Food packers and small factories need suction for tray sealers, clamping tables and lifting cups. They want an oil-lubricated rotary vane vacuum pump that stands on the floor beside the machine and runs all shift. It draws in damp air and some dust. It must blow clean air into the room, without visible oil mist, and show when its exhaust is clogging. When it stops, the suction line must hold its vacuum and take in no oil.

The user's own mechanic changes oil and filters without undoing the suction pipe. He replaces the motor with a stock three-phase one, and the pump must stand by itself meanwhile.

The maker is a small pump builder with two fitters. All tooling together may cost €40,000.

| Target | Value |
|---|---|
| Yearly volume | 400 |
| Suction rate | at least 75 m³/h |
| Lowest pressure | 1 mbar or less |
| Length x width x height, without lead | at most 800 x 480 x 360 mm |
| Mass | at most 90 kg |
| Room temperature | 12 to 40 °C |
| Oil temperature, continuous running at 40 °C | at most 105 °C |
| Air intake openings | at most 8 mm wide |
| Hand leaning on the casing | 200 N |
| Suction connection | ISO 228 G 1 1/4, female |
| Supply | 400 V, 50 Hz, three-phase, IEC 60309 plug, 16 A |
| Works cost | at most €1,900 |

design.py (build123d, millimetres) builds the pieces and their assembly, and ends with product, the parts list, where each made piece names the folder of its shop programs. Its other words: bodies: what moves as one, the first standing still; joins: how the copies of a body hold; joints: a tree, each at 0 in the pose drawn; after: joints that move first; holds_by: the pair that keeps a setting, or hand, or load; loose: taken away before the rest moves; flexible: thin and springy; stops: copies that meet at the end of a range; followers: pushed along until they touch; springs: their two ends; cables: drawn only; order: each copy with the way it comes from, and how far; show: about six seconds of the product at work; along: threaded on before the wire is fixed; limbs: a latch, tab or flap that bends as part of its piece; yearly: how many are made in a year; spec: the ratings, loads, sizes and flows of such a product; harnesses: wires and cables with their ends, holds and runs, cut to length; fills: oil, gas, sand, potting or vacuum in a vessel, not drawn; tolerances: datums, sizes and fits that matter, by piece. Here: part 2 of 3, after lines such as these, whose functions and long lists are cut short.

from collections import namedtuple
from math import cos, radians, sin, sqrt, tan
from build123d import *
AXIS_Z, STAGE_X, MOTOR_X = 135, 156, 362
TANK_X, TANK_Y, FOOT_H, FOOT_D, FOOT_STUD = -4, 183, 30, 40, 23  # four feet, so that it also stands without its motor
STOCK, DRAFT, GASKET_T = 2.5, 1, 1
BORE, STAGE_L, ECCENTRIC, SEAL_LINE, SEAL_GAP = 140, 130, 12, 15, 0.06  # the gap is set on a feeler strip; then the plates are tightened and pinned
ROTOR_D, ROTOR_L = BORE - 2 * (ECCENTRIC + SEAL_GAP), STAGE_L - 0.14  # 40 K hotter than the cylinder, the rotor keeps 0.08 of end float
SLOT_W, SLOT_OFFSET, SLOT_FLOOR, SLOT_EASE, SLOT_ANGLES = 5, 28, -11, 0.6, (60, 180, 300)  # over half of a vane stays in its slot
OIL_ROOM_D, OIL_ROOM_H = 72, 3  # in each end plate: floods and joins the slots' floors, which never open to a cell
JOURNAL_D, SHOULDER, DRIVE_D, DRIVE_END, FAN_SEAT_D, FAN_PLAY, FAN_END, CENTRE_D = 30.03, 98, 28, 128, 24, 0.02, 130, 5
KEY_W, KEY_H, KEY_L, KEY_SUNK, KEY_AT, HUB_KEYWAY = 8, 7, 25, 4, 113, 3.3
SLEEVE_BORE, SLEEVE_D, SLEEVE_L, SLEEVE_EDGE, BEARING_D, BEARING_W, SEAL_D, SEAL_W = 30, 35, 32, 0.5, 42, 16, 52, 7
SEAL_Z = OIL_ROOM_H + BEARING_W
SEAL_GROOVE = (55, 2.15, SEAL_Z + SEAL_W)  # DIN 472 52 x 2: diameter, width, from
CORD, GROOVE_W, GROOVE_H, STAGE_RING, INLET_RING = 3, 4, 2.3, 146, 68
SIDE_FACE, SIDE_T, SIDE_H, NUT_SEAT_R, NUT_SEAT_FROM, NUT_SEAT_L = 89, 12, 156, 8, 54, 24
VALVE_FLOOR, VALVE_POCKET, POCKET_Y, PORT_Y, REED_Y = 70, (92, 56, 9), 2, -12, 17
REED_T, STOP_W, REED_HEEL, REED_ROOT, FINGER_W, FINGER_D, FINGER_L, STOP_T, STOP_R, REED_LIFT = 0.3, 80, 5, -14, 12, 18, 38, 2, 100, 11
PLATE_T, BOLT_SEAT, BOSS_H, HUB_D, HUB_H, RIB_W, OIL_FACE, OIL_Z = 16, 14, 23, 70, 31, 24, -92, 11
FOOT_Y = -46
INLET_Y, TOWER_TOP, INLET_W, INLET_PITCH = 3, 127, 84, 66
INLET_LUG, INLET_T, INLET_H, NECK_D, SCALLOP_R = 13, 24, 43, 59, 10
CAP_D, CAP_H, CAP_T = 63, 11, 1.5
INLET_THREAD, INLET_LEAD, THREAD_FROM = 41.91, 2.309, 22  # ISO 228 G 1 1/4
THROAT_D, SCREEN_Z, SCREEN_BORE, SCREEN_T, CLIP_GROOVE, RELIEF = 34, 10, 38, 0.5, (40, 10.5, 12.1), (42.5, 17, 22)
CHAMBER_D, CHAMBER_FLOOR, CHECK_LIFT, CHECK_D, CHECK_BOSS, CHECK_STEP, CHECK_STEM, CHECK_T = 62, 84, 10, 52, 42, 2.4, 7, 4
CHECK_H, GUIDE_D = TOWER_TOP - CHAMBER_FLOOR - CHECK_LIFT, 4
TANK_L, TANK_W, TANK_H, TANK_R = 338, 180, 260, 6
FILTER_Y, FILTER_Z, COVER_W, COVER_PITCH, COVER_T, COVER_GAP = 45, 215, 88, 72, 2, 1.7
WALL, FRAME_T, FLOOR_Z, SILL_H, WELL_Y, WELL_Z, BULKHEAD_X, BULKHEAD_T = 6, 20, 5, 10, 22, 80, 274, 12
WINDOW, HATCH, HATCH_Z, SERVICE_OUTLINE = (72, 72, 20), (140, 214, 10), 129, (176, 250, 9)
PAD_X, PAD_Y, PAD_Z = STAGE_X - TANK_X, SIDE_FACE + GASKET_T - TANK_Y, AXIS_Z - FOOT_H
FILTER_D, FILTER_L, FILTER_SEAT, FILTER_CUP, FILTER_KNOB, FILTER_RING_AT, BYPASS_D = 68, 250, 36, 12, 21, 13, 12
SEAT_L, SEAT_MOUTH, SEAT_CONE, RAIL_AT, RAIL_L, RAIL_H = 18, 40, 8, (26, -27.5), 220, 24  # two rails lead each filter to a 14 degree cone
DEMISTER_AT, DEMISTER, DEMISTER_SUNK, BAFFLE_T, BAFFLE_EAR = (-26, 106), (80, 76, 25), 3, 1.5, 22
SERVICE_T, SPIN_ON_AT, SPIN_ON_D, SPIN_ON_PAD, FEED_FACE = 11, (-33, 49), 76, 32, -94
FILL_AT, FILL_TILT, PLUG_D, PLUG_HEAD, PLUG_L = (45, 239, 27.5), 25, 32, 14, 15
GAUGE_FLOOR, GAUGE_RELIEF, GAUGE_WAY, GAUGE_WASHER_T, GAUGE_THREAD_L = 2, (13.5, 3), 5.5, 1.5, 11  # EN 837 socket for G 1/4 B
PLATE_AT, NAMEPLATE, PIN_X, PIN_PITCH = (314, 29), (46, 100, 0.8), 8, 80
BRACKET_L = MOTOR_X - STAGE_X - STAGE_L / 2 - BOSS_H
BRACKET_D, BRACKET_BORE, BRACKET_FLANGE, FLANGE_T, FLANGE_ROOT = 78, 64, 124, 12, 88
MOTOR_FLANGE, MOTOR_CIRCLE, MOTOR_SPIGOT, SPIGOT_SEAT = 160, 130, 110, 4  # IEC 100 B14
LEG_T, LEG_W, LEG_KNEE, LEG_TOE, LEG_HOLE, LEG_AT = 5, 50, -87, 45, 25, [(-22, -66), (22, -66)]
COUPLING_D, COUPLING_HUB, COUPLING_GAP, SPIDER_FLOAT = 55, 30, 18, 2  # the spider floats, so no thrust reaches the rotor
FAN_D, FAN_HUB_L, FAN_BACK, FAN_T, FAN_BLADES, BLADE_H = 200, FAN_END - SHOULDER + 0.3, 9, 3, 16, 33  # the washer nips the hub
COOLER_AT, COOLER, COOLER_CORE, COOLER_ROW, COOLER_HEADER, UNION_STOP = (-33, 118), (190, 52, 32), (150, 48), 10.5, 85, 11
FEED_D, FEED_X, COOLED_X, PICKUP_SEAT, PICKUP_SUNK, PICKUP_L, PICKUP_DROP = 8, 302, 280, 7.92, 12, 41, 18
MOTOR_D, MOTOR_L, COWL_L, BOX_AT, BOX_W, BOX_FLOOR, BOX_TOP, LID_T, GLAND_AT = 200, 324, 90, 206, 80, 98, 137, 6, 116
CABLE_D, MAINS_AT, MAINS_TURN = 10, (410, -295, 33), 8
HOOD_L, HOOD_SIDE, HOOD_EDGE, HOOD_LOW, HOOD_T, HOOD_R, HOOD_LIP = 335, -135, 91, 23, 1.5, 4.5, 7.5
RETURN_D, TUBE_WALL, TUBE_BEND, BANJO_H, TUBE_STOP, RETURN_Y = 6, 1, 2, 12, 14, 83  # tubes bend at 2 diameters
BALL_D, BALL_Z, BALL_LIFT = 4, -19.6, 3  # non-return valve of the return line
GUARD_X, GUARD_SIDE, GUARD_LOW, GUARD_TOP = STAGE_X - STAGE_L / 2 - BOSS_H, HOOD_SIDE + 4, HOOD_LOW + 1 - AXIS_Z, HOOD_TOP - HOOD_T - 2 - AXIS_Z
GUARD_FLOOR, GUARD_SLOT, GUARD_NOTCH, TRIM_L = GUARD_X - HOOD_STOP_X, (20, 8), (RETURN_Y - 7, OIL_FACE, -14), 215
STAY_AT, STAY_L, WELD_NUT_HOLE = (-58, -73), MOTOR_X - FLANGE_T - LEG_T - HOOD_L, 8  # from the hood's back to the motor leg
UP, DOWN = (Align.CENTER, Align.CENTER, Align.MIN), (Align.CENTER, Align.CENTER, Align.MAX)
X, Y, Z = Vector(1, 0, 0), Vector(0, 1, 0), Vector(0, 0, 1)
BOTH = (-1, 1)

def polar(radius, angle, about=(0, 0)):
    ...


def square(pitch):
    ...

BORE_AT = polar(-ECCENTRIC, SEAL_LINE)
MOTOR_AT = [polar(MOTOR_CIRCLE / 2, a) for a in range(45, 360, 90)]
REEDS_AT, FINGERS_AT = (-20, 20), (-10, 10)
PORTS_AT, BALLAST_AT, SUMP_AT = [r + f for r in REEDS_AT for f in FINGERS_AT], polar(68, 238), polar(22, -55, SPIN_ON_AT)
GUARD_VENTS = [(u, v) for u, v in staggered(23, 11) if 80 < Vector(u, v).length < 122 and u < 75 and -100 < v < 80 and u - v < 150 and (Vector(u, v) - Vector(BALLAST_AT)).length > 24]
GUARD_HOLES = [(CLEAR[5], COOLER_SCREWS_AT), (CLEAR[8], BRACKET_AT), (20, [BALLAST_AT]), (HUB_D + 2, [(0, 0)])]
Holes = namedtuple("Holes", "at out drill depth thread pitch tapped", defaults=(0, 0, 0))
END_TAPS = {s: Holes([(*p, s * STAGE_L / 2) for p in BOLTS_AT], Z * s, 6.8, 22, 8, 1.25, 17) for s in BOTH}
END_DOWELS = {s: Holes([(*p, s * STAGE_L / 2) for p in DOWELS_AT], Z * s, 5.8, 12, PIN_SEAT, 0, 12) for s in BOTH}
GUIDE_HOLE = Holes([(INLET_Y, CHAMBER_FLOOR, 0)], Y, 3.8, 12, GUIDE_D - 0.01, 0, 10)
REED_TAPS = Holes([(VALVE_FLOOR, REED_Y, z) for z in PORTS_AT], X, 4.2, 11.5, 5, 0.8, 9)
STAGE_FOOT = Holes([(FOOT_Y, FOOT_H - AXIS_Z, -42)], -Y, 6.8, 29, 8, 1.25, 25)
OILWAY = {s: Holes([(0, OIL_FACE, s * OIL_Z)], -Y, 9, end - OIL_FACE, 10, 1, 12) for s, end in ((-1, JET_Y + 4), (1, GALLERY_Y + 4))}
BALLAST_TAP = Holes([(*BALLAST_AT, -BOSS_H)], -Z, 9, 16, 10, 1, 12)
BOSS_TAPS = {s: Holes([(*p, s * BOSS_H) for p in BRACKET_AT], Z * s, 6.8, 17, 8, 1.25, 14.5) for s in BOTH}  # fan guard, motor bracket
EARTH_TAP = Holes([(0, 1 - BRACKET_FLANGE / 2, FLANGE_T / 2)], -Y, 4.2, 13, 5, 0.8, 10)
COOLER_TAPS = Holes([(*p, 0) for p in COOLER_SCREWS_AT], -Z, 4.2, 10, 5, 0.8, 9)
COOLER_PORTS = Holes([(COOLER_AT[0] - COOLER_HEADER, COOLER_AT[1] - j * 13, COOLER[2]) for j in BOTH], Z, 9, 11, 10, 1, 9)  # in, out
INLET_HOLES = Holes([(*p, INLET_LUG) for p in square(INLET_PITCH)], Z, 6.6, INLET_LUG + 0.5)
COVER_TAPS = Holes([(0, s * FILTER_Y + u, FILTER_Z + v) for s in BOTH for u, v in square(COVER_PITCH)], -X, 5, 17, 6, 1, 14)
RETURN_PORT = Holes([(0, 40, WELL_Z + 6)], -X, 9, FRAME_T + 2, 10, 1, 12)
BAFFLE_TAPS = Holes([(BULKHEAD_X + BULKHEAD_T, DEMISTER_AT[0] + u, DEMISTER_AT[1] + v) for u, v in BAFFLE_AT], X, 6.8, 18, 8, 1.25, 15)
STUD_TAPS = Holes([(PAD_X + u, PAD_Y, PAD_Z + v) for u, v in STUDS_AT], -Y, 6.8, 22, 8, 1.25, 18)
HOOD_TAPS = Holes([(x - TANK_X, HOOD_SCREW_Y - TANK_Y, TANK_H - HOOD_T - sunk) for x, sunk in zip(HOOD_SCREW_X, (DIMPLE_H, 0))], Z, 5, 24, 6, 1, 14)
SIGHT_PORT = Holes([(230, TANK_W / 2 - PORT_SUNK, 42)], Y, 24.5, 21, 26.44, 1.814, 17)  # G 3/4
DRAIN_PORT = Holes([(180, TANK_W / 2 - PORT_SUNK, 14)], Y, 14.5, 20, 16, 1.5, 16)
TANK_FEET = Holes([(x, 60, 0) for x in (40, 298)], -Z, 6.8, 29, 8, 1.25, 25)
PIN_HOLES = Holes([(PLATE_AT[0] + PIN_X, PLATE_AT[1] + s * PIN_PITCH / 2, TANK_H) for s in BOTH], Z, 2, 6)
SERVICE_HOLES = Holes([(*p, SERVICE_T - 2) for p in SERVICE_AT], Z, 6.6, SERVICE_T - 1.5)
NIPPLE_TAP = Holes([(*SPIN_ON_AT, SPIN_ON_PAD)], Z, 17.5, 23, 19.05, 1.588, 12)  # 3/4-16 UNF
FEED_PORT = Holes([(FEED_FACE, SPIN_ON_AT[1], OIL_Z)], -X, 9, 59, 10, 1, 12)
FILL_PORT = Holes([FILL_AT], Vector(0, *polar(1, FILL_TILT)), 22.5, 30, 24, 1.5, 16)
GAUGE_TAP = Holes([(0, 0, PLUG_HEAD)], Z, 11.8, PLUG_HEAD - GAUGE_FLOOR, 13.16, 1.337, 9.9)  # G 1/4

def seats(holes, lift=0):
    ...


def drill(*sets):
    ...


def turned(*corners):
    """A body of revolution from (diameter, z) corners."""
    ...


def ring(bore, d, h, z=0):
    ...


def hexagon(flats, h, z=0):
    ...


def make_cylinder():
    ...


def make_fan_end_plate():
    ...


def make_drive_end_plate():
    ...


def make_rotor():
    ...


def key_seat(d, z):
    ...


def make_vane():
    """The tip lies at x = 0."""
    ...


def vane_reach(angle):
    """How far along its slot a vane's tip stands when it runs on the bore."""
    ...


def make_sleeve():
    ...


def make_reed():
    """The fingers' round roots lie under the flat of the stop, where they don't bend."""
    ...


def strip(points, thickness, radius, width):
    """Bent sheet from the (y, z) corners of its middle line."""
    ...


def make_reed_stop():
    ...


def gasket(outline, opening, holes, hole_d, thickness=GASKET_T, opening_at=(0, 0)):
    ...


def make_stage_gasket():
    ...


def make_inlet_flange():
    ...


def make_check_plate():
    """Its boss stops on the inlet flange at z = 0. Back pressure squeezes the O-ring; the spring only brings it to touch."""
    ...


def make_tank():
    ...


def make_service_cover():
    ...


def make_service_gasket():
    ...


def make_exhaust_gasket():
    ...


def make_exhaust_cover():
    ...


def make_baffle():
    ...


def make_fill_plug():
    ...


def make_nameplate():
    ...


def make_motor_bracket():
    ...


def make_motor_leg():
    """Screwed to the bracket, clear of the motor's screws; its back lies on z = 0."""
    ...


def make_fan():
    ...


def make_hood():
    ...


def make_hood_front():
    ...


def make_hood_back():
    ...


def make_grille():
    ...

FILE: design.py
def make_fan_guard():
    """Shuts the fan in from behind and below, aims its air through the cooler and along the fins, and carries and backs the front of the hood."""
    mid = HOOD_T / 2
    with BuildPart() as guard:
        with Locations(((GUARD_SIDE + HOOD_EDGE) / 2, 0, 0)):
            add(strip([(GUARD_TOP, -mid), (GUARD_LOW + mid, -mid), (GUARD_LOW + mid, -GUARD_FLOOR)], HOOD_T, HOOD_T, HOOD_EDGE - GUARD_SIDE))
        with BuildSketch():
            with Locations(*GUARD_VENTS):
                SlotOverall(*GUARD_SLOT)
            for d, places in GUARD_HOLES:
                with Locations(*places):
                    Circle(d / 2)
            with Locations(COOLER_AT):
                Rectangle(*COOLER_CORE)
        extrude(amount=-HOOD_T, mode=Mode.SUBTRACT)
        with Locations(GUARD_NOTCH):
            Box(30, 30, 30, align=(Align.MIN, Align.MAX, Align.MIN), mode=Mode.SUBTRACT)  # for the return line
    return guard.part


def oil_line(corners, d):
    with BuildPart() as tube:
        with BuildLine() as path:
            FilletPolyline(*[p - corners[0] for p in corners], radius=TUBE_BEND * d)
        with BuildSketch(Plane((0, 0, 0), z_dir=corners[1] - corners[0])):
            Circle(d / 2)
            Circle(d / 2 - TUBE_WALL, mode=Mode.SUBTRACT)
        sweep(path=path.line)
    return tube.part


def make_return_line():
    return oil_line(RETURN_PATH, RETURN_D)


def make_feed_line():
    return oil_line(FEED_PATH, FEED_D)


def make_cooled_line():
    return oil_line(COOLED_PATH, FEED_D)


def make_pickup_tube():
    return oil_line(PICKUP_PATH, FEED_D)


# ---- Bought parts

def socket_screw(d, length):
    head, key = {5: (8.5, 4), 6: (10, 5), 8: (13, 6)}[d]
    with BuildPart() as screw:
        add(turned((0, -length), (d, -length), (d, 0), (head, 0), (head, 0.9 * d), (head - 0.2 * d, d), (0, d)))
        add(hexagon(key, d, 0.45 * d), mode=Mode.SUBTRACT)
    return screw.part


def button_screw(d, length):
    head, key = {4: (7.6, 2.5), 6: (10.5, 4)}[d]
    with BuildPart() as screw:
        Cylinder(head / 2, 0.55 * d, align=UP)
        fillet(screw.edges().group_by(Axis.Z)[-1], 0.45 * d)
        Cylinder(d / 2, length, align=DOWN)
        add(hexagon(key, d, 0.2 * d), mode=Mode.SUBTRACT)
    return screw.part


def hex_screw(d, length, flats, head, bore=0, deep=0):
    with BuildPart() as screw:
        add(hexagon(flats, head))
        Cylinder(d / 2, length, align=DOWN)
        if bore:
            add(ring(0, bore, deep, -length), mode=Mode.SUBTRACT)
    return screw.part


def make_nut(d=8, flats=13, height=6.8):
    with BuildPart() as nut:
        add(hexagon(flats, height))
        Hole(d / 2)
    return nut.part


def o_ring(bore):
    return Torus((bore + CORD) / 2, CORD / 2)


def make_edge_trim():
    """The sheet's edge lies along x."""
    with BuildPart() as trim:
        with Locations((0, 2.4, 0)):
            Box(TRIM_L, 9, HOOD_T + 3, align=(Align.MIN, Align.MAX, Align.CENTER))
        Box(TRIM_L, 9, HOOD_T, align=(Align.MIN, Align.MAX, Align.CENTER), mode=Mode.SUBTRACT)
    return trim.part


def make_key():
    with BuildPart() as key:
        with BuildSketch():
            SlotOverall(KEY_L, KEY_W)
        extrude(amount=KEY_H)
    return key.part


def make_circlip(d, bore, thickness):
    with BuildPart() as clip:
        with BuildSketch():
            Circle(d / 2)
            with Locations((0, -0.7)):
                Circle(bore / 2, mode=Mode.SUBTRACT)
            Rectangle(6, d, align=(Align.CENTER, Align.MAX), mode=Mode.SUBTRACT)
            with Locations(*[(s * 5.5, 0.7 - bore / 2) for s in BOTH]):
                Circle(2.6)
                Circle(1.25, mode=Mode.SUBTRACT)
        extrude(amount=thickness)
    return clip.part


def make_screen():
    rim, base, top, high = SCREEN_BORE - 0.4, 28, 16, 30
    with BuildPart() as screen:
        add(turned((rim, 0), (rim, SCREEN_T), (base, SCREEN_T), (top, high), (0, high), (0, high - SCREEN_T), (top - 2 * SCREEN_T, high - SCREEN_T), (base - 2 * SCREEN_T, 0)))
        with Locations((0, 0, high / 2)):
            with PolarLocations(base / 3, 36):
                Box(base / 3, 0.4, high - 4, mode=Mode.SUBTRACT)
    return screen.part


def make_dust_cap():
    """The inside of its crown lies on z = 0."""
    low = CAP_T - CAP_H
    with BuildPart() as cap:
        add(turned((0, -0.6), (22, -0.6), (25, 0), (CAP_D - 2 * CAP_T, 0), (CAP_D - 2 * CAP_T + 0.3, low), (CAP_D + 0.3, low), (CAP_D, CAP_T), (25, CAP_T), (22, CAP_T - 0.6), (0, CAP_T - 0.6)))
        fillet(cap.edges().group_by(Axis.Z)[-1].sort_by(SortBy.LENGTH)[-1], 2)
        with PolarLocations(NECK_D / 2 + 0.7, 6):
            Cone(0.6, 1, -low, align=DOWN)  # ribs that grip the neck by 0.3 a side
    return cap.part


def make_cooler():
    with BuildPart() as cooler:
        with Locations((*COOLER_AT, COOLER[2] / 2)):
            Box(*COOLER)
            with GridLocations(5, COOLER_ROW, COOLER_CORE[0] // 5, 5):
                Box(4.5, COOLER_ROW - 4, COOLER[2], mode=Mode.SUBTRACT)
            with GridLocations(0, COOLER_ROW, 1, 4):
                Box(COOLER_CORE[0] + 8, 3, COOLER[2] - 6, mode=Mode.SUBTRACT)
            for u, v, high in (-COOLER_HEADER, -12, 21), (-COOLER_HEADER, 12, 21), (COOLER_HEADER, 0, 45):
                with Locations((u, v, 1.5)):
                    Box(16, high, 11, mode=Mode.SUBTRACT)
        drill(COOLER_TAPS, COOLER_PORTS)
    return cooler.part


def make_bearing_cup():
    with BuildPart() as cup:
        Cylinder(BEARING_D / 2, BEARING_W)
        fillet(cup.edges().filter_by(GeomType.CIRCLE), 0.8)
        Cylinder(BEARING_D / 2 - 1, BEARING_W - 2, mode=Mode.SUBTRACT)
        Cylinder(SLEEVE_D / 2 + 0.5, BEARING_W, mode=Mode.SUBTRACT)
    return Pos(Z=BEARING_W / 2) * cup.part


def make_bearing_needles():
    middle = SLEEVE_D / 2 + 1.25
    with BuildPart() as needles:
        Cylinder(middle + 0.625, BEARING_W - 2.2)  # the cage
        Cylinder(middle - 0.5, BEARING_W, mode=Mode.SUBTRACT)
        with PolarLocations(middle, 36):
            Cylinder(1.24, BEARING_W - 3.6)
    return Pos(Z=BEARING_W / 2) * needles.part


def make_shaft_seal():
    """Two lips, back to back: one holds the oil in, the other the air out."""
    d = SLEEVE_D
    half = [(SEAL_D, 0), (SEAL_D - 4, 0), (SEAL_D - 4, 2.5), (d + 5, 2.5), (d + 5, 0.5), (d + 2, 0.5), (d - 0.5, 1.5)]
    return turned(*half, (d + 2, SEAL_W / 2), *[(across, SEAL_W - z) for across, z in reversed(half)])


def tube_nut(d, stop):
    """A cutting-ring nut and its neck, for a tube that ends at z = stop; and the way through them."""
    way = turned((0, 0), (d - 2, 0), (d - 2, stop), (d, stop), (d, stop + 12), (0, stop + 12))
    return ring(0, BANJO_H - 1, stop) + hexagon(d + 6, 12, stop - 1), way


def make_banjo(d):
    with BuildPart() as banjo:
        Cylinder(8.5, BANJO_H, align=UP)
        for body, mode in zip(tube_nut(d, TUBE_STOP), (Mode.ADD, Mode.SUBTRACT)):
            add(Plane((0, 0, BANJO_H / 2), x_dir=Y, z_dir=X) * body, mode=mode)
        add(ring(0, 13, 6, 3), mode=Mode.SUBTRACT)
        Hole(5.05)
    return banjo.part


def make_union():
    nut, way = tube_nut(FEED_D, UNION_STOP)
    return hex_screw(10, 8, 14, 6, FEED_D - 2, 9) + nut - way


def make_banjo_bolt(way=((5, -24), (5, -4))):
    with BuildPart() as bolt:
        add(hex_screw(10, 24, 14, 7))
        add(turned((0, -24), *way, (0, -4)), mode=Mode.SUBTRACT)
        with Locations((0, 0, -1 - BANJO_H / 2)):
            Cylinder(2, 12, rotation=(0, 90, 0), mode=Mode.SUBTRACT)
    return bolt.part


def make_return_valve():
    """A banjo bolt with a seat, on which a ball shuts the way back to the tank, and a pin that stops the ball."""
    return make_banjo_bolt(((3, -24), (3, -21), (6.5, -21), (6.5, -4))) + ring(0, 2, BALL_Z + BALL_D / 2 + BALL_LIFT)


def make_drain_plug():
    with BuildPart() as plug:
        add(turned((0, -12), (16, -12), (16, 0), (21, 0), (21, 3), (0, 3)))
        add(hexagon(8, 7.5, -4.5), mode=Mode.SUBTRACT)
    return plug.part


def make_exhaust_filter():
    neck, floor, cup, knob = FILTER_SEAT - 0.2, FILTER_L - FILTER_CUP, FILTER_SPRING[1] + 1, FILTER_L + FILTER_KNOB
    with BuildPart() as cartridge:
        add(turned((26, -SEAT_L - 1), (neck - 4, -SEAT_L - 1), (neck, 1 - SEAT_L), (neck, 0), (FILTER_D - 4, 0), (FILTER_D, 2), (FILTER_D, FILTER_L - 2), (FILTER_D - 4, FILTER_L),
                   (cup, FILTER_L), (cup, floor), (BYPASS_D, floor), (BYPASS_D, floor - 4), (44, floor - 4), (44, 6), (26, 6)))
        add(ring(31, FILTER_SEAT, 4, -FILTER_RING_AT - 2), mode=Mode.SUBTRACT)
        add(turned((17, floor), (20, floor), (20, knob - 3), (31, knob - 3), (31, knob), (17, knob)))  # the hollow pull knob also pilots the spring
        add(ring(0, BYPASS_D + 1.5, 2, floor))
        with Locations((0, 0, floor / 2)):
            with PolarLocations(0, 3, angular_range=180):
                Box(FILTER_D + 2, 6, floor - 40, mode=Mode.SUBTRACT)
    return cartridge.part


def make_demister():
    with BuildPart() as pad:
        Box(*DEMISTER, align=UP)
        fillet(pad.edges().filter_by(Axis.Z) + pad.edges().group_by(Axis.Z)[-1], 4)
        with GridLocations(14, 14, 4, 4):
            Cylinder(5, 16, align=UP, mode=Mode.SUBTRACT)
        with Locations((0, 0, 13)):
            with GridLocations(0, 14, 1, 4):
                Box(DEMISTER[0], 11, 12, mode=Mode.SUBTRACT)
    return pad.part


def make_oil_filter():
    bore = NIPPLE_TAP.thread
    with BuildPart() as can:
        add(turned((bore, 4), (58, 4), (58, 0), (63, 0), (63, GROOVE_H), (71, GROOVE_H), (71, 0), (SPIN_ON_D, 0), (SPIN_ON_D, 90), (0, 90), (0, 86), (70, 86), (70, 14), (bore, 14)))
        fillet(can.edges().group_by(Axis.Z)[-1], 6)
        with PolarLocations(22, 8):
            Cylinder(3, 15, align=UP, mode=Mode.SUBTRACT)
    return can.part


def make_nipple():
    with BuildPart() as nipple:
        add(ring(0, NIPPLE_TAP.thread, 26, -9))
        add(hexagon(22, 3.5))
        Hole(6)
    return nipple.part


def make_dial():
    with BuildPart() as dial:
        with BuildSketch(Plane.XY.offset(31)):
            Circle(22)
            with PolarLocations(18, 11, -45, 270, endpoint=True):
                Rectangle(4, 0.6, mode=Mode.SUBTRACT)
            Polygon((-1, 1), (-11, -11), (1, -1), (3, 3), align=None, mode=Mode.SUBTRACT)  # the pointer
        extrude(amount=0.5)
    return dial.part


def jaws(count, start, z, height):
    with BuildPart() as teeth:
        with BuildSketch(Plane.XY.offset(z)):
            with PolarLocations(0, count, start):
                Polygon((0, 0), polar(40, -11.25), polar(40, 11.25), align=None)
            Circle(COUPLING_D / 2, mode=Mode.INTERSECT)
            Circle(18.5, mode=Mode.SUBTRACT)
        extrude(amount=height)
    return teeth.part


def make_coupling_hub():
    with BuildPart() as hub:
        with BuildSketch():
            Circle(COUPLING_D / 2)
            Circle(DRIVE_D / 2, mode=Mode.SUBTRACT)
            Rectangle(KEY_W, DRIVE_D / 2 + HUB_KEYWAY, align=(Align.CENTER, Align.MIN), mode=Mode.SUBTRACT)
        extrude(amount=COUPLING_HUB)
        add(jaws(4, 22.5, COUPLING_HUB, COUPLING_GAP - 2))
        drill(Holes([(0, COUPLING_D / 2, COUPLING_HUB / 2)], Y, 5, 12))
    return hub.part


def make_spider():
    with BuildPart() as spider:
        add(jaws(8, 0, 0, COUPLING_GAP - 2 * SPIDER_FLOAT))
        add(ring(27, 37, COUPLING_GAP - 2 * SPIDER_FLOAT))
    return spider.part


def make_motor_housing():
    with BuildPart() as housing:
        with BuildSketch(Plane.XY.offset(30)):
            Circle(MOTOR_D / 2 - 17)
            with PolarLocations(MOTOR_D / 2 - 11.5, 32):
                Rectangle(20, 3)
        extrude(amount=MOTOR_L - COWL_L - 15)
        Cylinder(MOTOR_FLANGE / 2, 30, align=UP)
        Cylinder(MOTOR_SPIGOT / 2, 3.5, align=DOWN)
        with BuildSketch(BOX.offset(70)):
            RectangleRounded(BOX_W, BOX_W, 5)
        extrude(amount=BOX_TOP - 70)
        with BuildSketch(BOX.offset(BOX_FLOOR)):
            Rectangle(BOX_W - 8, BOX_W - 8)
            with Locations(*square(BOX_W - 12)):
                Circle(5, mode=Mode.SUBTRACT)
        extrude(amount=BOX_TOP, mode=Mode.SUBTRACT)
        drill(Holes([(*p, 0) for p in MOTOR_AT], -Z, 8, 16), LID_TAPS, Holes([(-GLAND_AT, BOX_W / 2, BOX_AT)], Y, 25, 6))
        Hole(DRIVE_D / 2 + 0.05)
    return housing.part


def make_motor_cowl():
    with BuildPart() as cowl:
        Cylinder(MOTOR_D / 2, COWL_L, align=DOWN)
        fillet(cowl.edges().group_by(Axis.Z)[-1], 16)
        offset(amount=-1.5, openings=cowl.faces().sort_by(Axis.Z)[0])
        with BuildSketch():
            for radius in range(72, 20, -12):
                Circle(radius)
                Circle(radius - 7, mode=Mode.SUBTRACT)
            with PolarLocations(0, 3):
                Rectangle(MOTOR_D, 8, mode=Mode.SUBTRACT)
        extrude(amount=-2, mode=Mode.SUBTRACT)  # air grille
        with Locations((-BOX_FLOOR, 0, BOX_AT - MOTOR_L)):
            Box(40, BOX_W + 2, BOX_W + 2, mode=Mode.SUBTRACT)
    return cowl.part


def make_motor_shaft():
    with BuildPart() as shaft:
        add(ring(0, DRIVE_D, MOTOR_L + 40, -60))
        add(key_seat(DRIVE_D, -45) * make_key())
        with Locations((0, 0, MOTOR_L - 38)):
            with PolarLocations(42, 7):
                Box(64, 3, 32)
    return shaft.part


def make_motor_plate():
    with BuildPart() as plate:
        with BuildSketch(Plane.XZ):
            with Locations((MOTOR_D / 2 - 1, 0)):
                Rectangle(1, 42)
        revolve(axis=Axis.Z, revolution_arc=26)
    return plate.part


def make_box_gasket():
    return gasket((BOX_W, BOX_W, 5), (BOX_W - 8, BOX_W - 8, 17), square(BOX_W - 12), 4.5)


def make_box_lid():
    with BuildPart() as lid:
        with BuildSketch():
            RectangleRounded(BOX_W + 2, BOX_W + 2, 5)
        extrude(amount=LID_T)
        fillet(lid.edges().group_by(Axis.Z)[-1], 1.5)
        with Locations(*[(*p, LID_T) for p in square(BOX_W - 12)]):
            CounterBoreHole(2.25, 4.2, 2.5)
    return lid.part


def make_gland():
    with BuildPart() as gland:
        add(turned((0, -6), (25, -6), (25, 28), (20, 32), (0, 32)))
        add(hexagon(30, 6))
        add(hexagon(27, 12, 13))
        Hole(CABLE_D / 2)
    return gland.part


def make_mains_plug():
    """IEC 60309, 16 A, 3P + E; the cable enters at z = 0."""
    with BuildPart() as plug:
        add(turned((0, 8), (20, 8), (28, 0), (36, 0), (36, 4), (31, 12), (36, 20), (54, 52), (57, 66), (66, 66), (66, 71), (57, 71), (57, 108), (50, 108), (50, 72), (0, 72)))
        with Locations((0, 0, 72)):
            with PolarLocations(13.25, 4):
                Cylinder(2.5, 32, align=UP)
        with BuildSketch(Plane.XZ):
            Polygon((-15, 26), (-15, 48), (-38, 44), (-38, 38), align=None)
        extrude(amount=4, both=True)  # catch for the socket's lid
        with BuildSketch(Plane.XZ):
            Polygon((-22, 48), (-22, 66), (-33, 66), (-33, 60), align=None)
        extrude(amount=1.5, both=True)  # rib behind the collar
    return plug.part


# ---- Where the pieces sit

def on_axis(x):
    return Plane((x, 0, AXIS_Z), x_dir=Y, z_dir=X).location


def on(frame, holes, lift, piece):
    return [frame * seat * piece for seat in seats(holes, lift)]


def port(frame, holes, toward):
    seat = frame * seats(holes)[0]
    return Plane(seat.position, x_dir=toward, z_dir=seat.z_axis.direction).location


def point(frame, *at):
    return (frame * Pos(*at)).position


STAGE, MOTOR, BRACKET, LEG = on_axis(STAGE_X), on_axis(MOTOR_X), on_axis(MOTOR_X - BRACKET_L), on_axis(MOTOR_X - FLANGE_T)
PLATES = {s: on_axis(STAGE_X + s * STAGE_L / 2) for s in BOTH}
ENDS = [PLATES[-1] * Rot(Y=180), PLATES[1]]  # z points outward
TANK = Pos(TANK_X, TANK_Y, FOOT_H)
SERVICE = TANK * Plane.YZ.offset(TANK_L + GASKET_T).location
OUTLETS = [TANK * Plane((0, s * FILTER_Y, FILTER_Z), x_dir=Y, z_dir=-X).location for s in BOTH]
BAFFLE = TANK * Plane.YZ.offset(BULKHEAD_X + BULKHEAD_T).location * Pos(*DEMISTER_AT)
INLET = Pos(STAGE_X, INLET_Y, AXIS_Z + TOWER_TOP)
REED = STAGE * Plane((VALVE_FLOOR, REED_Y, 0), x_dir=-Z, z_dir=X).location
FILLER = SERVICE * seats(FILL_PORT)[0]
GAUGE_SEAT = FILLER * Pos(Z=2 + GAUGE_FLOOR)
GAUGE = GAUGE_SEAT * Pos(Z=GAUGE_WASHER_T + GAUGE_THREAD_L)
FAN = on_axis(STAGE_X - SHOULDER) * Rot(Y=180)
HUBS = [on_axis(STAGE_X + SHOULDER), on_axis(STAGE_X + SHOULDER + 2 * COUPLING_HUB + COUPLING_GAP) * Rot(Y=180)]
BOX = Plane((0, 0, BOX_AT), x_dir=Z, z_dir=-X)
LID_TAPS = Holes([BOX.from_local_coords((*p, BOX_TOP)) for p in square(BOX_W - 12)], -X, 4, 12)
TERMINALS = [MOTOR * BOX.location * Pos(x, -22, BOX_FLOOR + z) for x, z in ((-21, 8), (-7, 8), (7, 8), (22, 0))]  # U, V, W, earth
TERMINALS += [MOTOR * Plane((0, -MOTOR_FLANGE / 2, 15), z_dir=-Y).location]  # outside earth
EARTH, LUG_T = BRACKET * seats(EARTH_TAP)[0], 1
GUARD, STAY = on_axis(GUARD_X), on_axis(HOOD_L) * Pos(*STAY_AT)
GLAND = Pos(MOTOR_X + BOX_AT, -GLAND_AT, AXIS_Z + BOX_W / 2 + GASKET_T)
MAINS = Pos(*MAINS_AT) * Rot(Z=MAINS_TURN) * Plane.YZ.location
LEG_FOOT = Pos(MOTOR_X - FLANGE_T + LEG_HOLE, FOOT_Y, FOOT_H)
FEET = [STAGE * seats(STAGE_FOOT)[0], *[TANK * seat for seat in seats(TANK_FEET)], LEG_FOOT * Rot(X=180)]
BANJOS = [port(TANK, RETURN_PORT, -Z), port(PLATES[-1], OILWAY[-1], Y), port(SERVICE, FEED_PORT, -X), port(PLATES[1], OILWAY[1], X)]
COOLER_IN, COOLER_OUT = [(GUARD * seat).position for seat in seats(COOLER_PORTS, 1 + UNION_STOP)]
PICKUP = point(SERVICE, *SUMP_AT, PICKUP_SUNK)
WELL, FAN_JET, SUMP, DRIVE_JET = [point(b, TUBE_STOP, 0, 1 + BANJO_H / 2) for b in BANJOS]
RETURN_PATH = [WELL, Vector(WELL.X, WELL.Y, FAN_JET.Z), Vector(WELL.X, RETURN_Y, FAN_JET.Z), Vector(FAN_JET.X, RETURN_Y, FAN_JET.Z), FAN_JET]
FEED_PATH = [SUMP, Vector(FEED_X, SUMP.Y, SUMP.Z), Vector(FEED_X, SUMP.Y, COOLER_IN.Z), Vector(FEED_X, COOLER_IN.Y, COOLER_IN.Z), COOLER_IN]
COOLED_PATH = [COOLER_OUT, Vector(COOLED_X, COOLER_OUT.Y, COOLER_OUT.Z), Vector(COOLED_X, COOLER_OUT.Y, DRIVE_JET.Z), Vector(COOLED_X, DRIVE_JET.Y, DRIVE_JET.Z), DRIVE_JET]
PICKUP_PATH = [PICKUP, PICKUP - X * PICKUP_L, PICKUP - X * PICKUP_L - (X + Z) * PICKUP_DROP]

# Springs: wire, outside diameter, fitted length
CHECK_SPRING = (0.5, 8.5, TOWER_TOP - CHAMBER_FLOOR - CHECK_T)
FILTER_SPRING = (4, 40, BULKHEAD_X - FILTER_L + FILTER_CUP + COVER_GAP)


def coil(wire, outer, length):
    return ring(outer - 2 * wire, outer, length)


def make_check_spring():
    return coil(*CHECK_SPRING)


def make_filter_spring():
    return coil(*FILTER_SPRING)


if __name__ == "__main__":
    lock_washer, nut, m6x16, m8x25 = ring(8.1, 14.8, 2), make_nut(), socket_screw(6, 16), socket_screw(8, 25)
    lock_m5, lock_m6, copper_ring = ring(5.1, 9.2, 1.2), ring(6.1, 11.8, 1.6), ring(10.1, 14, 1)
    assembly = Compound(children=[
        STAGE * make_cylinder(),  # Cylinder-1
        PLATES[-1] * make_fan_end_plate(),  # Fan end plate-1
        PLATES[1] * make_drive_end_plate(),  # Drive end plate-1
        STAGE * make_rotor(),  # Rotor-1
        *[STAGE * Rot(Z=a) * Pos(vane_reach(a), -SLOT_OFFSET) * make_vane() for a in SLOT_ANGLES],  # Vane
        *[end * Pos(Z=(ROTOR_L - STAGE_L) / 2) * make_sleeve() for end in ENDS],  # Bearing sleeve
        *[end * Pos(Z=OIL_ROOM_H) * make_bearing_cup() for end in ENDS],  # Bearing cup
        *[end * Pos(Z=OIL_ROOM_H) * make_bearing_needles() for end in ENDS],  # Bearing needles
        *[end * Pos(Z=SEAL_Z) * make_shaft_seal() for end in ENDS],  # Shaft seal
        *[end * Pos(Z=SEAL_GROOVE[2]) * make_circlip(SEAL_GROOVE[0], 47, 2) for end in ENDS],  # Seal circlip
        *[STAGE * Pos(*BORE_AT, s * (STAGE_L - GROOVE_H) / 2) * o_ring(STAGE_RING) for s in BOTH],  # Stage O-ring
        *[pin for s in BOTH for pin in on(STAGE, END_DOWELS[s], -10, ring(0, 6, 24))],  # Dowel
        *[w for s in BOTH for w in on(STAGE, END_TAPS[s], BOLT_SEAT, lock_washer)],  # Lock washer
        *[b for s in BOTH for b in on(STAGE, END_TAPS[s], BOLT_SEAT + 2, hex_screw(8, 30, 13, 5.3))],  # Plate bolt
        *on(PLATES[-1], BALLAST_TAP, 1, hex_screw(10, 11, 14, 14, 3, 16)),  # Gas ballast valve
        *[REED * Pos(X=x) * make_reed() for x in REEDS_AT],  # Exhaust reed
        REED * Pos(Z=REED_T) * make_reed_stop(),  # Reed stop-1
        *on(STAGE, REED_TAPS, REED_T + STOP_T, lock_m5),  # Small lock washer
        *on(STAGE, REED_TAPS, REED_T + STOP_T + 1.2, socket_screw(5, 10)),  # Reed screw
        *on(STAGE, GUIDE_HOLE, -10, ring(0, GUIDE_D, 36)),  # Guide pin
        INLET * Pos(Z=CHAMBER_FLOOR - TOWER_TOP) * make_check_spring(),  # Check spring-1
        INLET * make_check_plate(),  # Check valve plate-1
        INLET * Pos(Z=-CHECK_STEP / 2) * o_ring(CHECK_BOSS),  # Check O-ring-1
        INLET * Pos(Z=-GROOVE_H / 2) * o_ring(INLET_RING),  # Inlet O-ring-1
        INLET * make_inlet_flange(),  # Inlet flange-1
        *on(INLET, INLET_HOLES, 0, socket_screw(6, 25)),  # Inlet screw
        INLET * Pos(Z=SCREEN_Z) * make_screen(),  # Inlet screen-1
        INLET * Pos(Z=CLIP_GROOVE[1]) * make_circlip(CLIP_GROOVE[0], 34, 1.5),  # Circlip-1
        INLET * Pos(Z=INLET_H) * make_dust_cap(),  # Dust cap-1
        TANK * make_tank(),  # Tank-1
        TANK * Pos(PAD_X, PAD_Y, PAD_Z) * Rot(X=90) * make_stage_gasket(),  # Stage gasket-1
        *on(TANK, STUD_TAPS, 24, ring(0, 8, -40)),  # Stud
        *on(TANK, STUD_TAPS, GASKET_T + SIDE_T, lock_washer),  # Lock washer
        *on(TANK, STUD_TAPS, GASKET_T + SIDE_T + 2, nut),  # Nut
        BAFFLE * Pos(Z=-DEMISTER_SUNK) * make_demister(),  # Demister-1
        BAFFLE * make_baffle(),  # Baffle-1
        *on(TANK, BAFFLE_TAPS, BAFFLE_T + 2, socket_screw(8, 16)),  # Baffle screw
        *[o * Pos(Z=-BULKHEAD_X) * make_exhaust_filter() for o in OUTLETS],  # Exhaust filter
        *[o * Pos(Z=-BULKHEAD_X - FILTER_RING_AT) * o_ring(31) for o in OUTLETS],  # Filter O-ring
        *[o * Pos(Z=COVER_GAP - FILTER_SPRING[2]) * make_filter_spring() for o in OUTLETS],  # Filter spring
        *[o * Pos(Z=COVER_GAP / 2 - 1) * make_exhaust_gasket() for o in OUTLETS],  # Exhaust gasket
        *[o * Pos(Z=COVER_GAP) * make_exhaust_cover() for o in OUTLETS],  # Exhaust cover
        *on(TANK, COVER_TAPS, COVER_GAP + COVER_T, lock_m6),  # Cover lock washer
        *on(TANK, COVER_TAPS, COVER_GAP + COVER_T + 1.6, m6x16),  # Cover screw
        SERVICE * Pos(0, HATCH_Z, -GASKET_T) * make_service_gasket(),  # Service gasket-1
        SERVICE * make_service_cover(),  # Service cover-1
        Pos(PICKUP) * make_pickup_tube(),  # Pickup tube-1
        *on(SERVICE, SERVICE_HOLES, 0, socket_screw(6, 20)),  # Service screw
        *on(SERVICE, NIPPLE_TAP, 0, make_nipple()),  # Filter nipple
        *on(SERVICE, NIPPLE_TAP, 0, make_oil_filter()),  # Oil filter
        *on(SERVICE, NIPPLE_TAP, GROOVE_H / 2, o_ring(63)),  # Oil filter seal
        FILLER * ring(24.2, 29, 2),  # Fill ring-1
        FILLER * Pos(Z=2) * make_fill_plug(),  # Fill plug-1
        GAUGE_SEAT * ring(5.2, 9.5, GAUGE_WASHER_T),  # Gauge washer-1
        GAUGE * (hex_screw(GAUGE_TAP.thread, GAUGE_THREAD_L, 14, 8, 2.5, 13) + ring(2.5, 5, -2, -GAUGE_THREAD_L)),  # Gauge stem-1
        GAUGE * turned((0, 8), (43, 8), (47, 10), (47, 31), (0, 31)),  # Gauge case-1
        GAUGE * turned((47, 30), (50, 30), (50, 34), (48, 35), (42, 35), (42, 34), (44, 34), (44, 31), (47, 31)),  # Gauge bezel-1
        GAUGE * turned((0, 32.5), (42, 32.5), (42, 31.5), (44, 31.5), (44, 34), (0, 34)),  # Gauge window-1
        GAUGE * make_dial(),  # Gauge dial-1
        *on(TANK, SIGHT_PORT, 0, ring(27, 32, 2)),  # Sight ring
        *on(TANK, SIGHT_PORT, 2, hex_screw(SIGHT_PORT.thread, 12, 32, 8, 20, 20)),  # Sight glass body
        *on(TANK, SIGHT_PORT, 6, ring(0, 20, 3)),  # Sight glass pane
        *on(TANK, DRAIN_PORT, 0, ring(16.2, 20, 1.5)),  # Drain ring
        *on(TANK, DRAIN_PORT, 1.5, make_drain_plug()),  # Drain plug
        TANK * Pos(*PLATE_AT, TANK_H) * make_nameplate(),  # Nameplate-1
        *on(TANK, PIN_HOLES, NAMEPLATE[2], turned((0, -6), (2, -6), (2, 0), (3.6, 0), (3, 0.9), (0, 1.3))),  # Drive pin
        Pos(WELL) * make_return_line(),  # Return line-1
        Pos(SUMP) * make_feed_line(),  # Feed line-1
        Pos(COOLER_OUT) * make_cooled_line(),  # Cooled line-1
        *[b * Pos(Z=1) * make_banjo(RETURN_D) for b in BANJOS[:2]],  # Banjo
        *[b * Pos(Z=1) * make_banjo(FEED_D) for b in BANJOS[2:]],  # Feed banjo
        *[b * Pos(Z=z) * copper_ring for z in (0, 1 + BANJO_H) for b in BANJOS],  # Banjo ring
        *on(PLATES[-1], BALLAST_TAP, 0, copper_ring),  # Ballast ring
        BANJOS[0] * Pos(Z=2 + BANJO_H) * make_return_valve(),  # Return valve-1
        BANJOS[0] * Pos(Z=2 + BANJO_H + BALL_Z) * Sphere(BALL_D / 2),  # Return valve ball-1
        *[b * Pos(Z=2 + BANJO_H) * make_banjo_bolt() for b in BANJOS[1:]],  # Banjo bolt
        STAGE * key_seat(FAN_SEAT_D, -KEY_AT) * make_key(),  # Key-1
        STAGE * key_seat(DRIVE_D, KEY_AT) * make_key(),  # Key-2
        FAN * make_fan(),  # Fan-1
        FAN * Pos(Z=FAN_HUB_L) * ring(10.5, 30, 2.5),  # Fan washer-1
        FAN * Pos(Z=FAN_HUB_L + 2.5) * ring(10.2, 18.1, 2.2),  # Fan lock washer-1
        FAN * Pos(Z=FAN_HUB_L + 4.7) * hex_screw(10, 20, 16, 6.4),  # Fan bolt-1
        *[hub * make_coupling_hub() for hub in HUBS],  # Coupling hub
        *[hub * Pos(0, DRIVE_D / 2 - KEY_SUNK + KEY_H + 8, COUPLING_HUB / 2) * Rot(X=-90) * ring(0, 5, -8) for hub in HUBS],  # Set screw
        HUBS[0] * Pos(Z=COUPLING_HUB + SPIDER_FLOAT) * make_spider(),  # Coupling spider-1
        BRACKET * make_motor_bracket(),  # Motor bracket-1
        *on(PLATES[1], BOSS_TAPS[1], FLANGE_T + 2, m8x25),  # Bracket screw
        *[LEG * Pos(*p, -2) * Rot(X=180) * m8x25 for p in MOTOR_AT],  # Bracket screw
        LEG * make_motor_leg(),  # Motor leg-1
        *[LEG * Pos(*p, -LEG_T - 1.6) * ring(8.4, 16, 1.6) for p in LEG_AT],  # Leg washer
        *[LEG * Pos(*p, -LEG_T - 3.6) * Rot(X=180) * hex_screw(8, 20, 13, 5.3) for p in LEG_AT],  # Leg screw
        *[foot * turned((0, -FOOT_STUD), (8, -FOOT_STUD), (8, 0), (FOOT_D, 0), (FOOT_D, 2), (0, 2)) for foot in FEET],  # Foot stud
        *[foot * ring(0, FOOT_D, FOOT_H - 2, 2) for foot in FEET],  # Foot rubber
        LEG_FOOT * Pos(Z=LEG_T) * lock_washer,  # Lock washer-11
        LEG_FOOT * Pos(Z=LEG_T + 2) * nut,  # Nut-5
        *on(TANK, BAFFLE_TAPS, BAFFLE_T, lock_washer),  # Lock washer

        *[w for s, lift in ((-1, HOOD_T), (1, FLANGE_T)) for w in on(PLATES[s], BOSS_TAPS[s], lift, lock_washer)],  # Lock washer
        *[LEG * Pos(*p, z) * lock_washer for places, z in ((MOTOR_AT, -2), (LEG_AT, -LEG_T - 3.6)) for p in places],  # Lock washer
        GUARD * make_fan_guard(),  # Fan guard-1
        *on(PLATES[-1], BOSS_TAPS[-1], HOOD_T + 2, socket_screw(8, 16)),  # Guard screw
        GUARD * Pos(GUARD_SIDE + 5, GUARD_TOP, -HOOD_T / 2) * make_edge_trim(),  # Edge trim-1
        GUARD * make_cooler(),  # Oil cooler-1
        *on(GUARD, COOLER_TAPS, HOOD_T, lock_m5),  # Small lock washer
        *on(GUARD, COOLER_TAPS, HOOD_T + 1.2, socket_screw(5, 10)),  # Cooler screw
        *on(GUARD, COOLER_PORTS, 0, copper_ring),  # Union ring
        *on(GUARD, COOLER_PORTS, 1, make_union()),  # Union
        MOTOR * make_motor_housing(),  # Motor housing-1
        MOTOR * Pos(Z=MOTOR_L) * make_motor_cowl(),  # Motor cowl-1
        MOTOR * make_motor_shaft(),  # Motor shaft-1
        MOTOR * Pos(Z=MOTOR_L - COWL_L - 22) * Rot(Z=111) * make_motor_plate(),  # Motor rating plate-1
        MOTOR * BOX.location * Pos(-7, -22, BOX_FLOOR) * Box(42, 14, 8, align=UP),  # Terminal board-1
        *[t * turned((0, 0), (7.5, 0), (7.5, 3), (4, 3), (4, 12), (0, 12)) for t in TERMINALS],  # Terminal stud
        *[t * Pos(Z=3 + LUG_T) * ring(4.1, 7.6, 0.9) for t in TERMINALS],  # Terminal lock washer
        *[t * Pos(Z=3.9 + LUG_T) * make_nut(4, 7, 3.2) for t in TERMINALS],  # Terminal nut
        EARTH * Pos(Z=LUG_T) * lock_m5,  # Small lock washer-9
        EARTH * Pos(Z=LUG_T + 1.2) * socket_screw(5, 10),  # Earth screw-1
        MOTOR * BOX.offset(BOX_TOP).location * make_box_gasket(),  # Terminal box gasket-1
        MOTOR * BOX.offset(BOX_TOP + GASKET_T).location * make_box_lid(),  # Terminal box lid-1
        *on(MOTOR, LID_TAPS, GASKET_T + LID_T - 2.5, button_screw(4, 12)),  # Lid screw
        GLAND * ring(25, 30, -GASKET_T),  # Gland ring-1
        GLAND * make_gland(),  # Cable gland-1
        MAINS * make_mains_plug(),  # Mains plug-1
        Location() * make_hood(),  # Hood-1
        Location() * make_hood_front(),  # Hood front-1
        Pos(X=HOOD_L) * make_hood_back(),  # Hood back-1
        on_axis(HOOD_T) * make_grille(),  # Fan grille-1
        TANK * seats(HOOD_TAPS, HOOD_T)[0] * button_screw(6, 12),  # Hood screw-1
        TANK * seats(HOOD_TAPS, HOOD_T)[1] * ring(6.4, 18, 1.6),  # Hood washer-1
        TANK * seats(HOOD_TAPS, HOOD_T + 1.6)[1] * button_screw(6, 12),  # Hood screw-2
        STAY * Pos(Z=-HOOD_T - 5) * make_nut(6, 11, 5),  # Weld nut-1
        STAY * ring(6.4, 15, STAY_L),  # Stay spacer-1
        STAY * Pos(Z=STAY_L + LEG_T) * ring(6.4, 18, 1.6),  # Hood washer-2
        STAY * Pos(Z=STAY_L + LEG_T + 1.6) * lock_m6,  # Cover lock washer-9
        STAY * Pos(Z=STAY_L + LEG_T + 3.2) * hex_screw(6, 25, 10, 4),  # Stay bolt-1
    ])


def copies(name, last, first=1):
    return [f"{name}-{i}" for i in range(first, last + 1)]


def made(material, finish, *names, **more):
    return {name: {"folder": name.lower().replace(" ", "_"), "material": material, "finish": finish, **more} for name in names}


def bought(name, material, finish, grams, *threads):
    return {"bought": name, "material": material, "finish": finish, "grams": grams, "threads": list(threads)}


def thread(male, d, pitch, start, end):
    start, end = [(0, 0, p) if isinstance(p, (int, float)) else p for p in (start, end)]
    return {"male": male, "d": d, "pitch": pitch, "from": start, "to": end}


def tapped(holes):
    return [thread(False, holes.thread, holes.pitch, p, Vector(p) - holes.out * holes.tapped) for p in holes.at]


def put(way, travel, *steps):
    return [{"put": [s] if isinstance(s, str) else s, "from": way, "travel": travel} for s in steps]


def group(name, first, *steps):
    return {"group": name, "steps": [{"put": [first] if isinstance(first, str) else first}, *steps]}


def end_steps(n, name, way):
    return [*put(way, 30, f"Stage O-ring-{n}"),
            group(name, f"{name}-1", *put(way, 50, [f"Bearing cup-{n}", f"Bearing needles-{n}"])),
            *put(way, 90, f"@{name}", copies("Lock washer", 3 * n, 3 * n - 2), copies("Plate bolt", 3 * n, 3 * n - 2))]


def line_steps(name, path, *banjos):
    ends = [(k, Plane(BANJOS[k])) for k in banjos]
    eyes, bolts = copies("Banjo", 2) + copies("Feed banjo", 2), [["Return valve-1", "Return valve ball-1"], *copies("Banjo bolt", 3)]
    return [group(name, f"{name}-1", *[s for k, b in ends for s in put(-b.x_dir, 20, eyes[k]) + put(-b.z_dir, 15, f"Banjo ring-{k + 1}")]),
            {"put": [f"@{name}"], "path": path},
            *[s for k, b in ends for s in put(b.z_dir, 28, f"Banjo ring-{k + 5}", bolts[k])]]


BLACK, OILED = "#2b2a2d paint", "bright steel"
MOTOR_UNIT = "IEC induction motor 100L B14 with side terminal box, 3 kW, 1420 rpm, 400 V, 6.6 A"
MOTOR_PARTS = ["Motor housing-1", "Motor cowl-1", "Motor shaft-1", "Motor rating plate-1", "Terminal board-1", *copies("Terminal stud", 5)]
BEARING, COUPLING = "drawn cup needle bearing HK3516, 35 x 42 x 16", "jaw coupling 24, 55 x 78, bore 28, 60 N m"
GAUGE_UNIT, SIGHT_GLASS, BUFFER = "back-entry pressure gauge 50, 0 to 1 bar, G1/4", "oil sight glass G3/4", "rubber buffer foot 40 x 30, stud M8 x 23"
RETURN_VALVE = "oil return valve: banjo bolt M10x1 x 24 with ball non-return valve"
REEDS = {f"reed {n}": f"Exhaust reed-{n}" for n in (1, 2)}
VALVES_OPEN = {"check valve": CHECK_LIFT, "return valve": BALL_LIFT, **dict.fromkeys(REEDS, REED_LIFT)}
REACHES = [vane_reach(a) for a in range(360)]
LEAD = [(566, -116, 232), (535, -128, 245), (485, -148, 197), (436, -148, 143), (375, -148, 103), (343, -158, 60), (330, -195, 20), (325, -245, 5), (345, -293, 5), (395, -305, 5),
        (448, -250, 5), (467, -203, 5), (451, -140, 5), (406, -99, 5), (345, -92, 5), (298, -127, 5), (269, -194, 5), (282, -254, 6), (332, -287, 18)]
CORES = [("L1", "u", "brown"), ("L2", "v", "black"), ("L3", "w", "grey"), ("PE", "pe", "green-yellow")]

product = {
    "name": "Oil-lubricated rotary vane vacuum pump",
    "yearly": 400,
    "pieces": {
        **made("cast iron", BLACK, "Cylinder", "Fan end plate", "Drive end plate", "Motor bracket"),
        **made("ductile iron", OILED, "Rotor"),
        **made("phenolic laminate", "brown plastic", "Vane"),
        **made("bearing steel 100Cr6", OILED, "Bearing sleeve"),
        **made("stainless spring steel 301", "stainless steel", "Exhaust reed"),
        **made("steel DC01", OILED, "Reed stop", "Baffle"),
        **made("stainless steel 304", "stainless steel", "Check spring", "Filter spring"),
        **made("aluminium 6061-T6", "aluminium", "Check valve plate"),
        **made("aluminium 6061-T6", "aluminium", "Fill plug", threads=[thread(True, FILL_PORT.thread, FILL_PORT.pitch, -3, -PLUG_L)]),
        **made("aluminium A356", BLACK, "Tank", threads=tapped(STUD_TAPS)),
        **made("aluminium A356", BLACK, "Inlet flange", threads=[thread(False, INLET_THREAD, INLET_LEAD, INLET_H, THREAD_FROM)]),
        **made("aluminium A356", BLACK, "Service cover", threads=tapped(FILL_PORT)),
        **made("PA6-GF30", "#8c7c62 plastic", "Fan"),
        **made("aramid paper", "green", "Stage gasket", "Service gasket"),
        **made("rubber NBR", "black rubber", "Exhaust gasket"),
        **made("steel DC01", BLACK, "Hood", "Hood front", "Hood back", "Fan grille", "Fan guard", "Exhaust cover"),
        **made("mild steel S235", BLACK, "Motor leg", "Return line", "Feed line", "Cooled line"),
        **made("mild steel S235", OILED, "Pickup tube"),
        **made("aluminium 5052-H32", "aluminium", "Nameplate"),
        **{name: {"bought": size} for name, size in {
            "Dowel": "ISO2338 6x24", "Guide pin": "ISO2338 4x36", "Plate bolt": "ISO4017 M8x30", "Fan bolt": "ISO4017 M10x20", "Reed screw": "ISO4762 M5x10",
            "Service screw": "ISO4762 M6x20", "Baffle screw": "ISO4762 M8x16", "Bracket screw": "ISO4762 M8x25", "Leg screw": "ISO4017 M8x20", "Leg washer": "ISO7089 M8",
            "Guard screw": "ISO4762 M8x16", "Stay bolt": "ISO4017 M6x25", "Earth screw": "ISO4762 M5x10", "Cooler screw": "ISO4762 M5x10", "Terminal nut": "ISO4032 M4",
            "Hood screw": "ISO7380 M6x12", "Lid screw": "ISO7380 M4x12", "Set screw": "ISO4026 M5x8", "Stud": "ROD M8x40", "Nut": "ISO4032 M8"}.items()},
        "Inlet screw": {"bought": "ISO4762 M6x25", "finish": "blackened steel"},
        "Cover screw": {"bought": "ISO4762 M6x16", "finish": "blackened steel"},
        **{name: {"bought": f"ORING {bore}x{CORD}", "material": "rubber FKM"} for name, bore in {
            "Stage O-ring": STAGE_RING, "Inlet O-ring": INLET_RING, "Check O-ring": CHECK_BOSS, "Filter O-ring": 31, "Oil filter seal": 63}.items()},
        "Bearing cup": bought(BEARING, "case-hardened sheet steel", OILED, 19),
        "Bearing needles": bought(BEARING, "bearing steel 100Cr6", OILED, 17),
        "Shaft seal": bought("rotary shaft seal 35 x 52 x 7, twin-lip pressure type for 1 bar either way, FKM", "rubber FKM", "black rubber", 18),
        "Seal circlip": bought("bore circlip DIN 472 52 x 2, groove 55 x 2.15", "spring steel", "blackened steel", 9) | {"flexible": True},
        "Inlet screen": bought("conical strainer 38 x 30, woven wire mesh 0.4", "stainless steel 304", "stainless steel", 5),
        "Dust cap": bought("push-on protective cap for a 59 mm neck, LDPE", "LDPE", "#d9d6c2 plastic", 7) | {"flexible": True},
        "Oil cooler": bought("brazed plate-fin oil cooler 190 x 52 x 32, two-pass, ports M10x1, 10 W/K", "aluminium", "aluminium", 330, *tapped(COOLER_TAPS), *tapped(COOLER_PORTS)),
        "Terminal lock washer": bought("spring lock washer M4, DIN 127 B, 4.1 x 7.6 x 0.9", "zinc steel", "zinc steel", 0.2),
        "Lock washer": bought("spring lock washer M8, DIN 127 B, 8.1 x 14.8 x 2", "zinc steel", "zinc steel", 1.6),
        "Small lock washer": bought("spring lock washer M5, DIN 127 B, 5.1 x 9.2 x 1.2", "zinc steel", "zinc steel", 0.4),
        "Cover lock washer": bought("spring lock washer M6, DIN 127 B, 6.1 x 11.8 x 1.6", "spring steel", "blackened steel", 0.8),
        "Weld nut": bought("hexagon weld nut M6, DIN 929", "mild steel S235", BLACK, 3, thread(False, 6, 1, 0, 5)),
        "Stay spacer": bought("spacer sleeve 6.4 x 15 x 10, steel", "zinc steel", "zinc steel", 11),
        "Edge trim": bought("rubber U edge trim 4.5 x 9 for 1.5 mm sheet, 215 long", "rubber NBR", "black rubber", 8),
        "Fan lock washer": bought("spring lock washer M10, DIN 127 B, 10.2 x 18.1 x 2.2", "zinc steel", "zinc steel", 2.5),
        "Fan washer": bought("large washer ISO7093 M10, 30 x 2.5", "zinc steel", "zinc steel", 12),
        "Hood washer": bought("large washer ISO7093 M6, 18 x 1.6", "zinc steel", "zinc steel", 3),
        "Key": bought("parallel key DIN6885 A 8 x 7 x 25, steel C45", "steel C45", OILED, 10),
        "Circlip": bought("bore circlip DIN 472 38 x 1.5, groove 40 x 1.6", "spring steel", "blackened steel", 4) | {"flexible": True},
        "Drive pin": bought("grooved pin 2 x 6, round head, steel, ISO 8746", "steel", "zinc steel", 0.2),
        "Gas ballast valve": bought("gas ballast non-return valve M10x1 with sintered filter", "brass", "brass", 22, thread(True, 10, 1, 0, -11)),
        "Demister": bought("knitted wire demister pad 80 x 76 x 25", "stainless steel 304", "stainless steel", 30),
        "Exhaust filter": bought("oil mist filter cartridge 68 x 250 with pull knob and 0.6 bar bypass valve", "glass fibre", "white", 370),
        "Oil filter": bought("spin-on oil filter 76 x 90 with bypass, 3/4-16 UNF", "steel", "black paint", 330, thread(False, 19.05, 1.588, 4, 14)),
        "Filter nipple": bought("oil filter nipple 3/4-16 UNF", "steel", OILED, 38, thread(True, 19.05, 1.588, 0, -9), thread(True, 19.05, 1.588, 3.5, 17)),
        "Fill ring": bought("flat sealing ring DIN 7603 24 x 29 x 2, copper, for M24", "copper", "copper", 3.6),
        "Sight ring": bought("flat sealing ring DIN 7603 27 x 32 x 2, copper, for M27", "copper", "copper", 4),
        "Drain ring": bought("flat sealing ring DIN 7603 16 x 20 x 1.5, copper, for M16", "copper", "copper", 1.4),
        **dict.fromkeys(("Banjo ring", "Ballast ring", "Union ring"), bought("flat sealing ring DIN 7603 10 x 14 x 1, copper, for M10", "copper", "copper", 0.7)),
        "Gauge washer": bought("gauge sealing washer EN 837 for G1/4, 5.2 x 9.5 x 1.5, copper", "copper", "copper", 0.7),
        "Drain plug": bought("screw plug DIN908 M16x1.5, steel, hexagon socket 8", "mild steel S235", "zinc steel", 24, thread(True, 16, 1.5, 0, -12)),
        "Sight glass body": bought(SIGHT_GLASS, "brass", "brass", 60, thread(True, SIGHT_PORT.thread, SIGHT_PORT.pitch, 0, -12)),
        "Sight glass pane": bought(SIGHT_GLASS, "glass", "clear", 2),
        "Gauge stem": bought(GAUGE_UNIT, "brass", "blackened steel", 32, thread(True, GAUGE_TAP.thread, GAUGE_TAP.pitch, 0, -GAUGE_THREAD_L)),
        "Gauge case": bought(GAUGE_UNIT, "mild steel S235", "black paint", 50),
        "Gauge bezel": bought(GAUGE_UNIT, "mild steel S235", "chrome", 9),
        "Gauge window": bought(GAUGE_UNIT, "PC", "clear", 3),
        "Gauge dial": bought(GAUGE_UNIT, "aluminium", "white paint", 2.4),
        "Banjo": bought("banjo eye for M10 with cutting ring and nut for 6 mm tube", "steel", "blackened steel", 23),
        "Feed banjo": bought("banjo eye for M10 with cutting ring and nut for 8 mm tube", "steel", "blackened steel", 25),
        "Union": bought("straight stud coupling M10x1 with cutting ring and nut for 8 mm tube", "steel", "zinc steel", 23, thread(True, 10, 1, 0, -8)),
        "Return valve": bought(RETURN_VALVE, "steel", "bronze", 18, thread(True, 10, 1, -12, -24)),
        "Return valve ball": bought(RETURN_VALVE, "bearing steel 100Cr6", OILED, 0.3),
        "Banjo bolt": bought("hollow banjo bolt DIN 7643 M10x1 x 24", "steel", "bronze", 20, thread(True, 10, 1, -12, -24)),
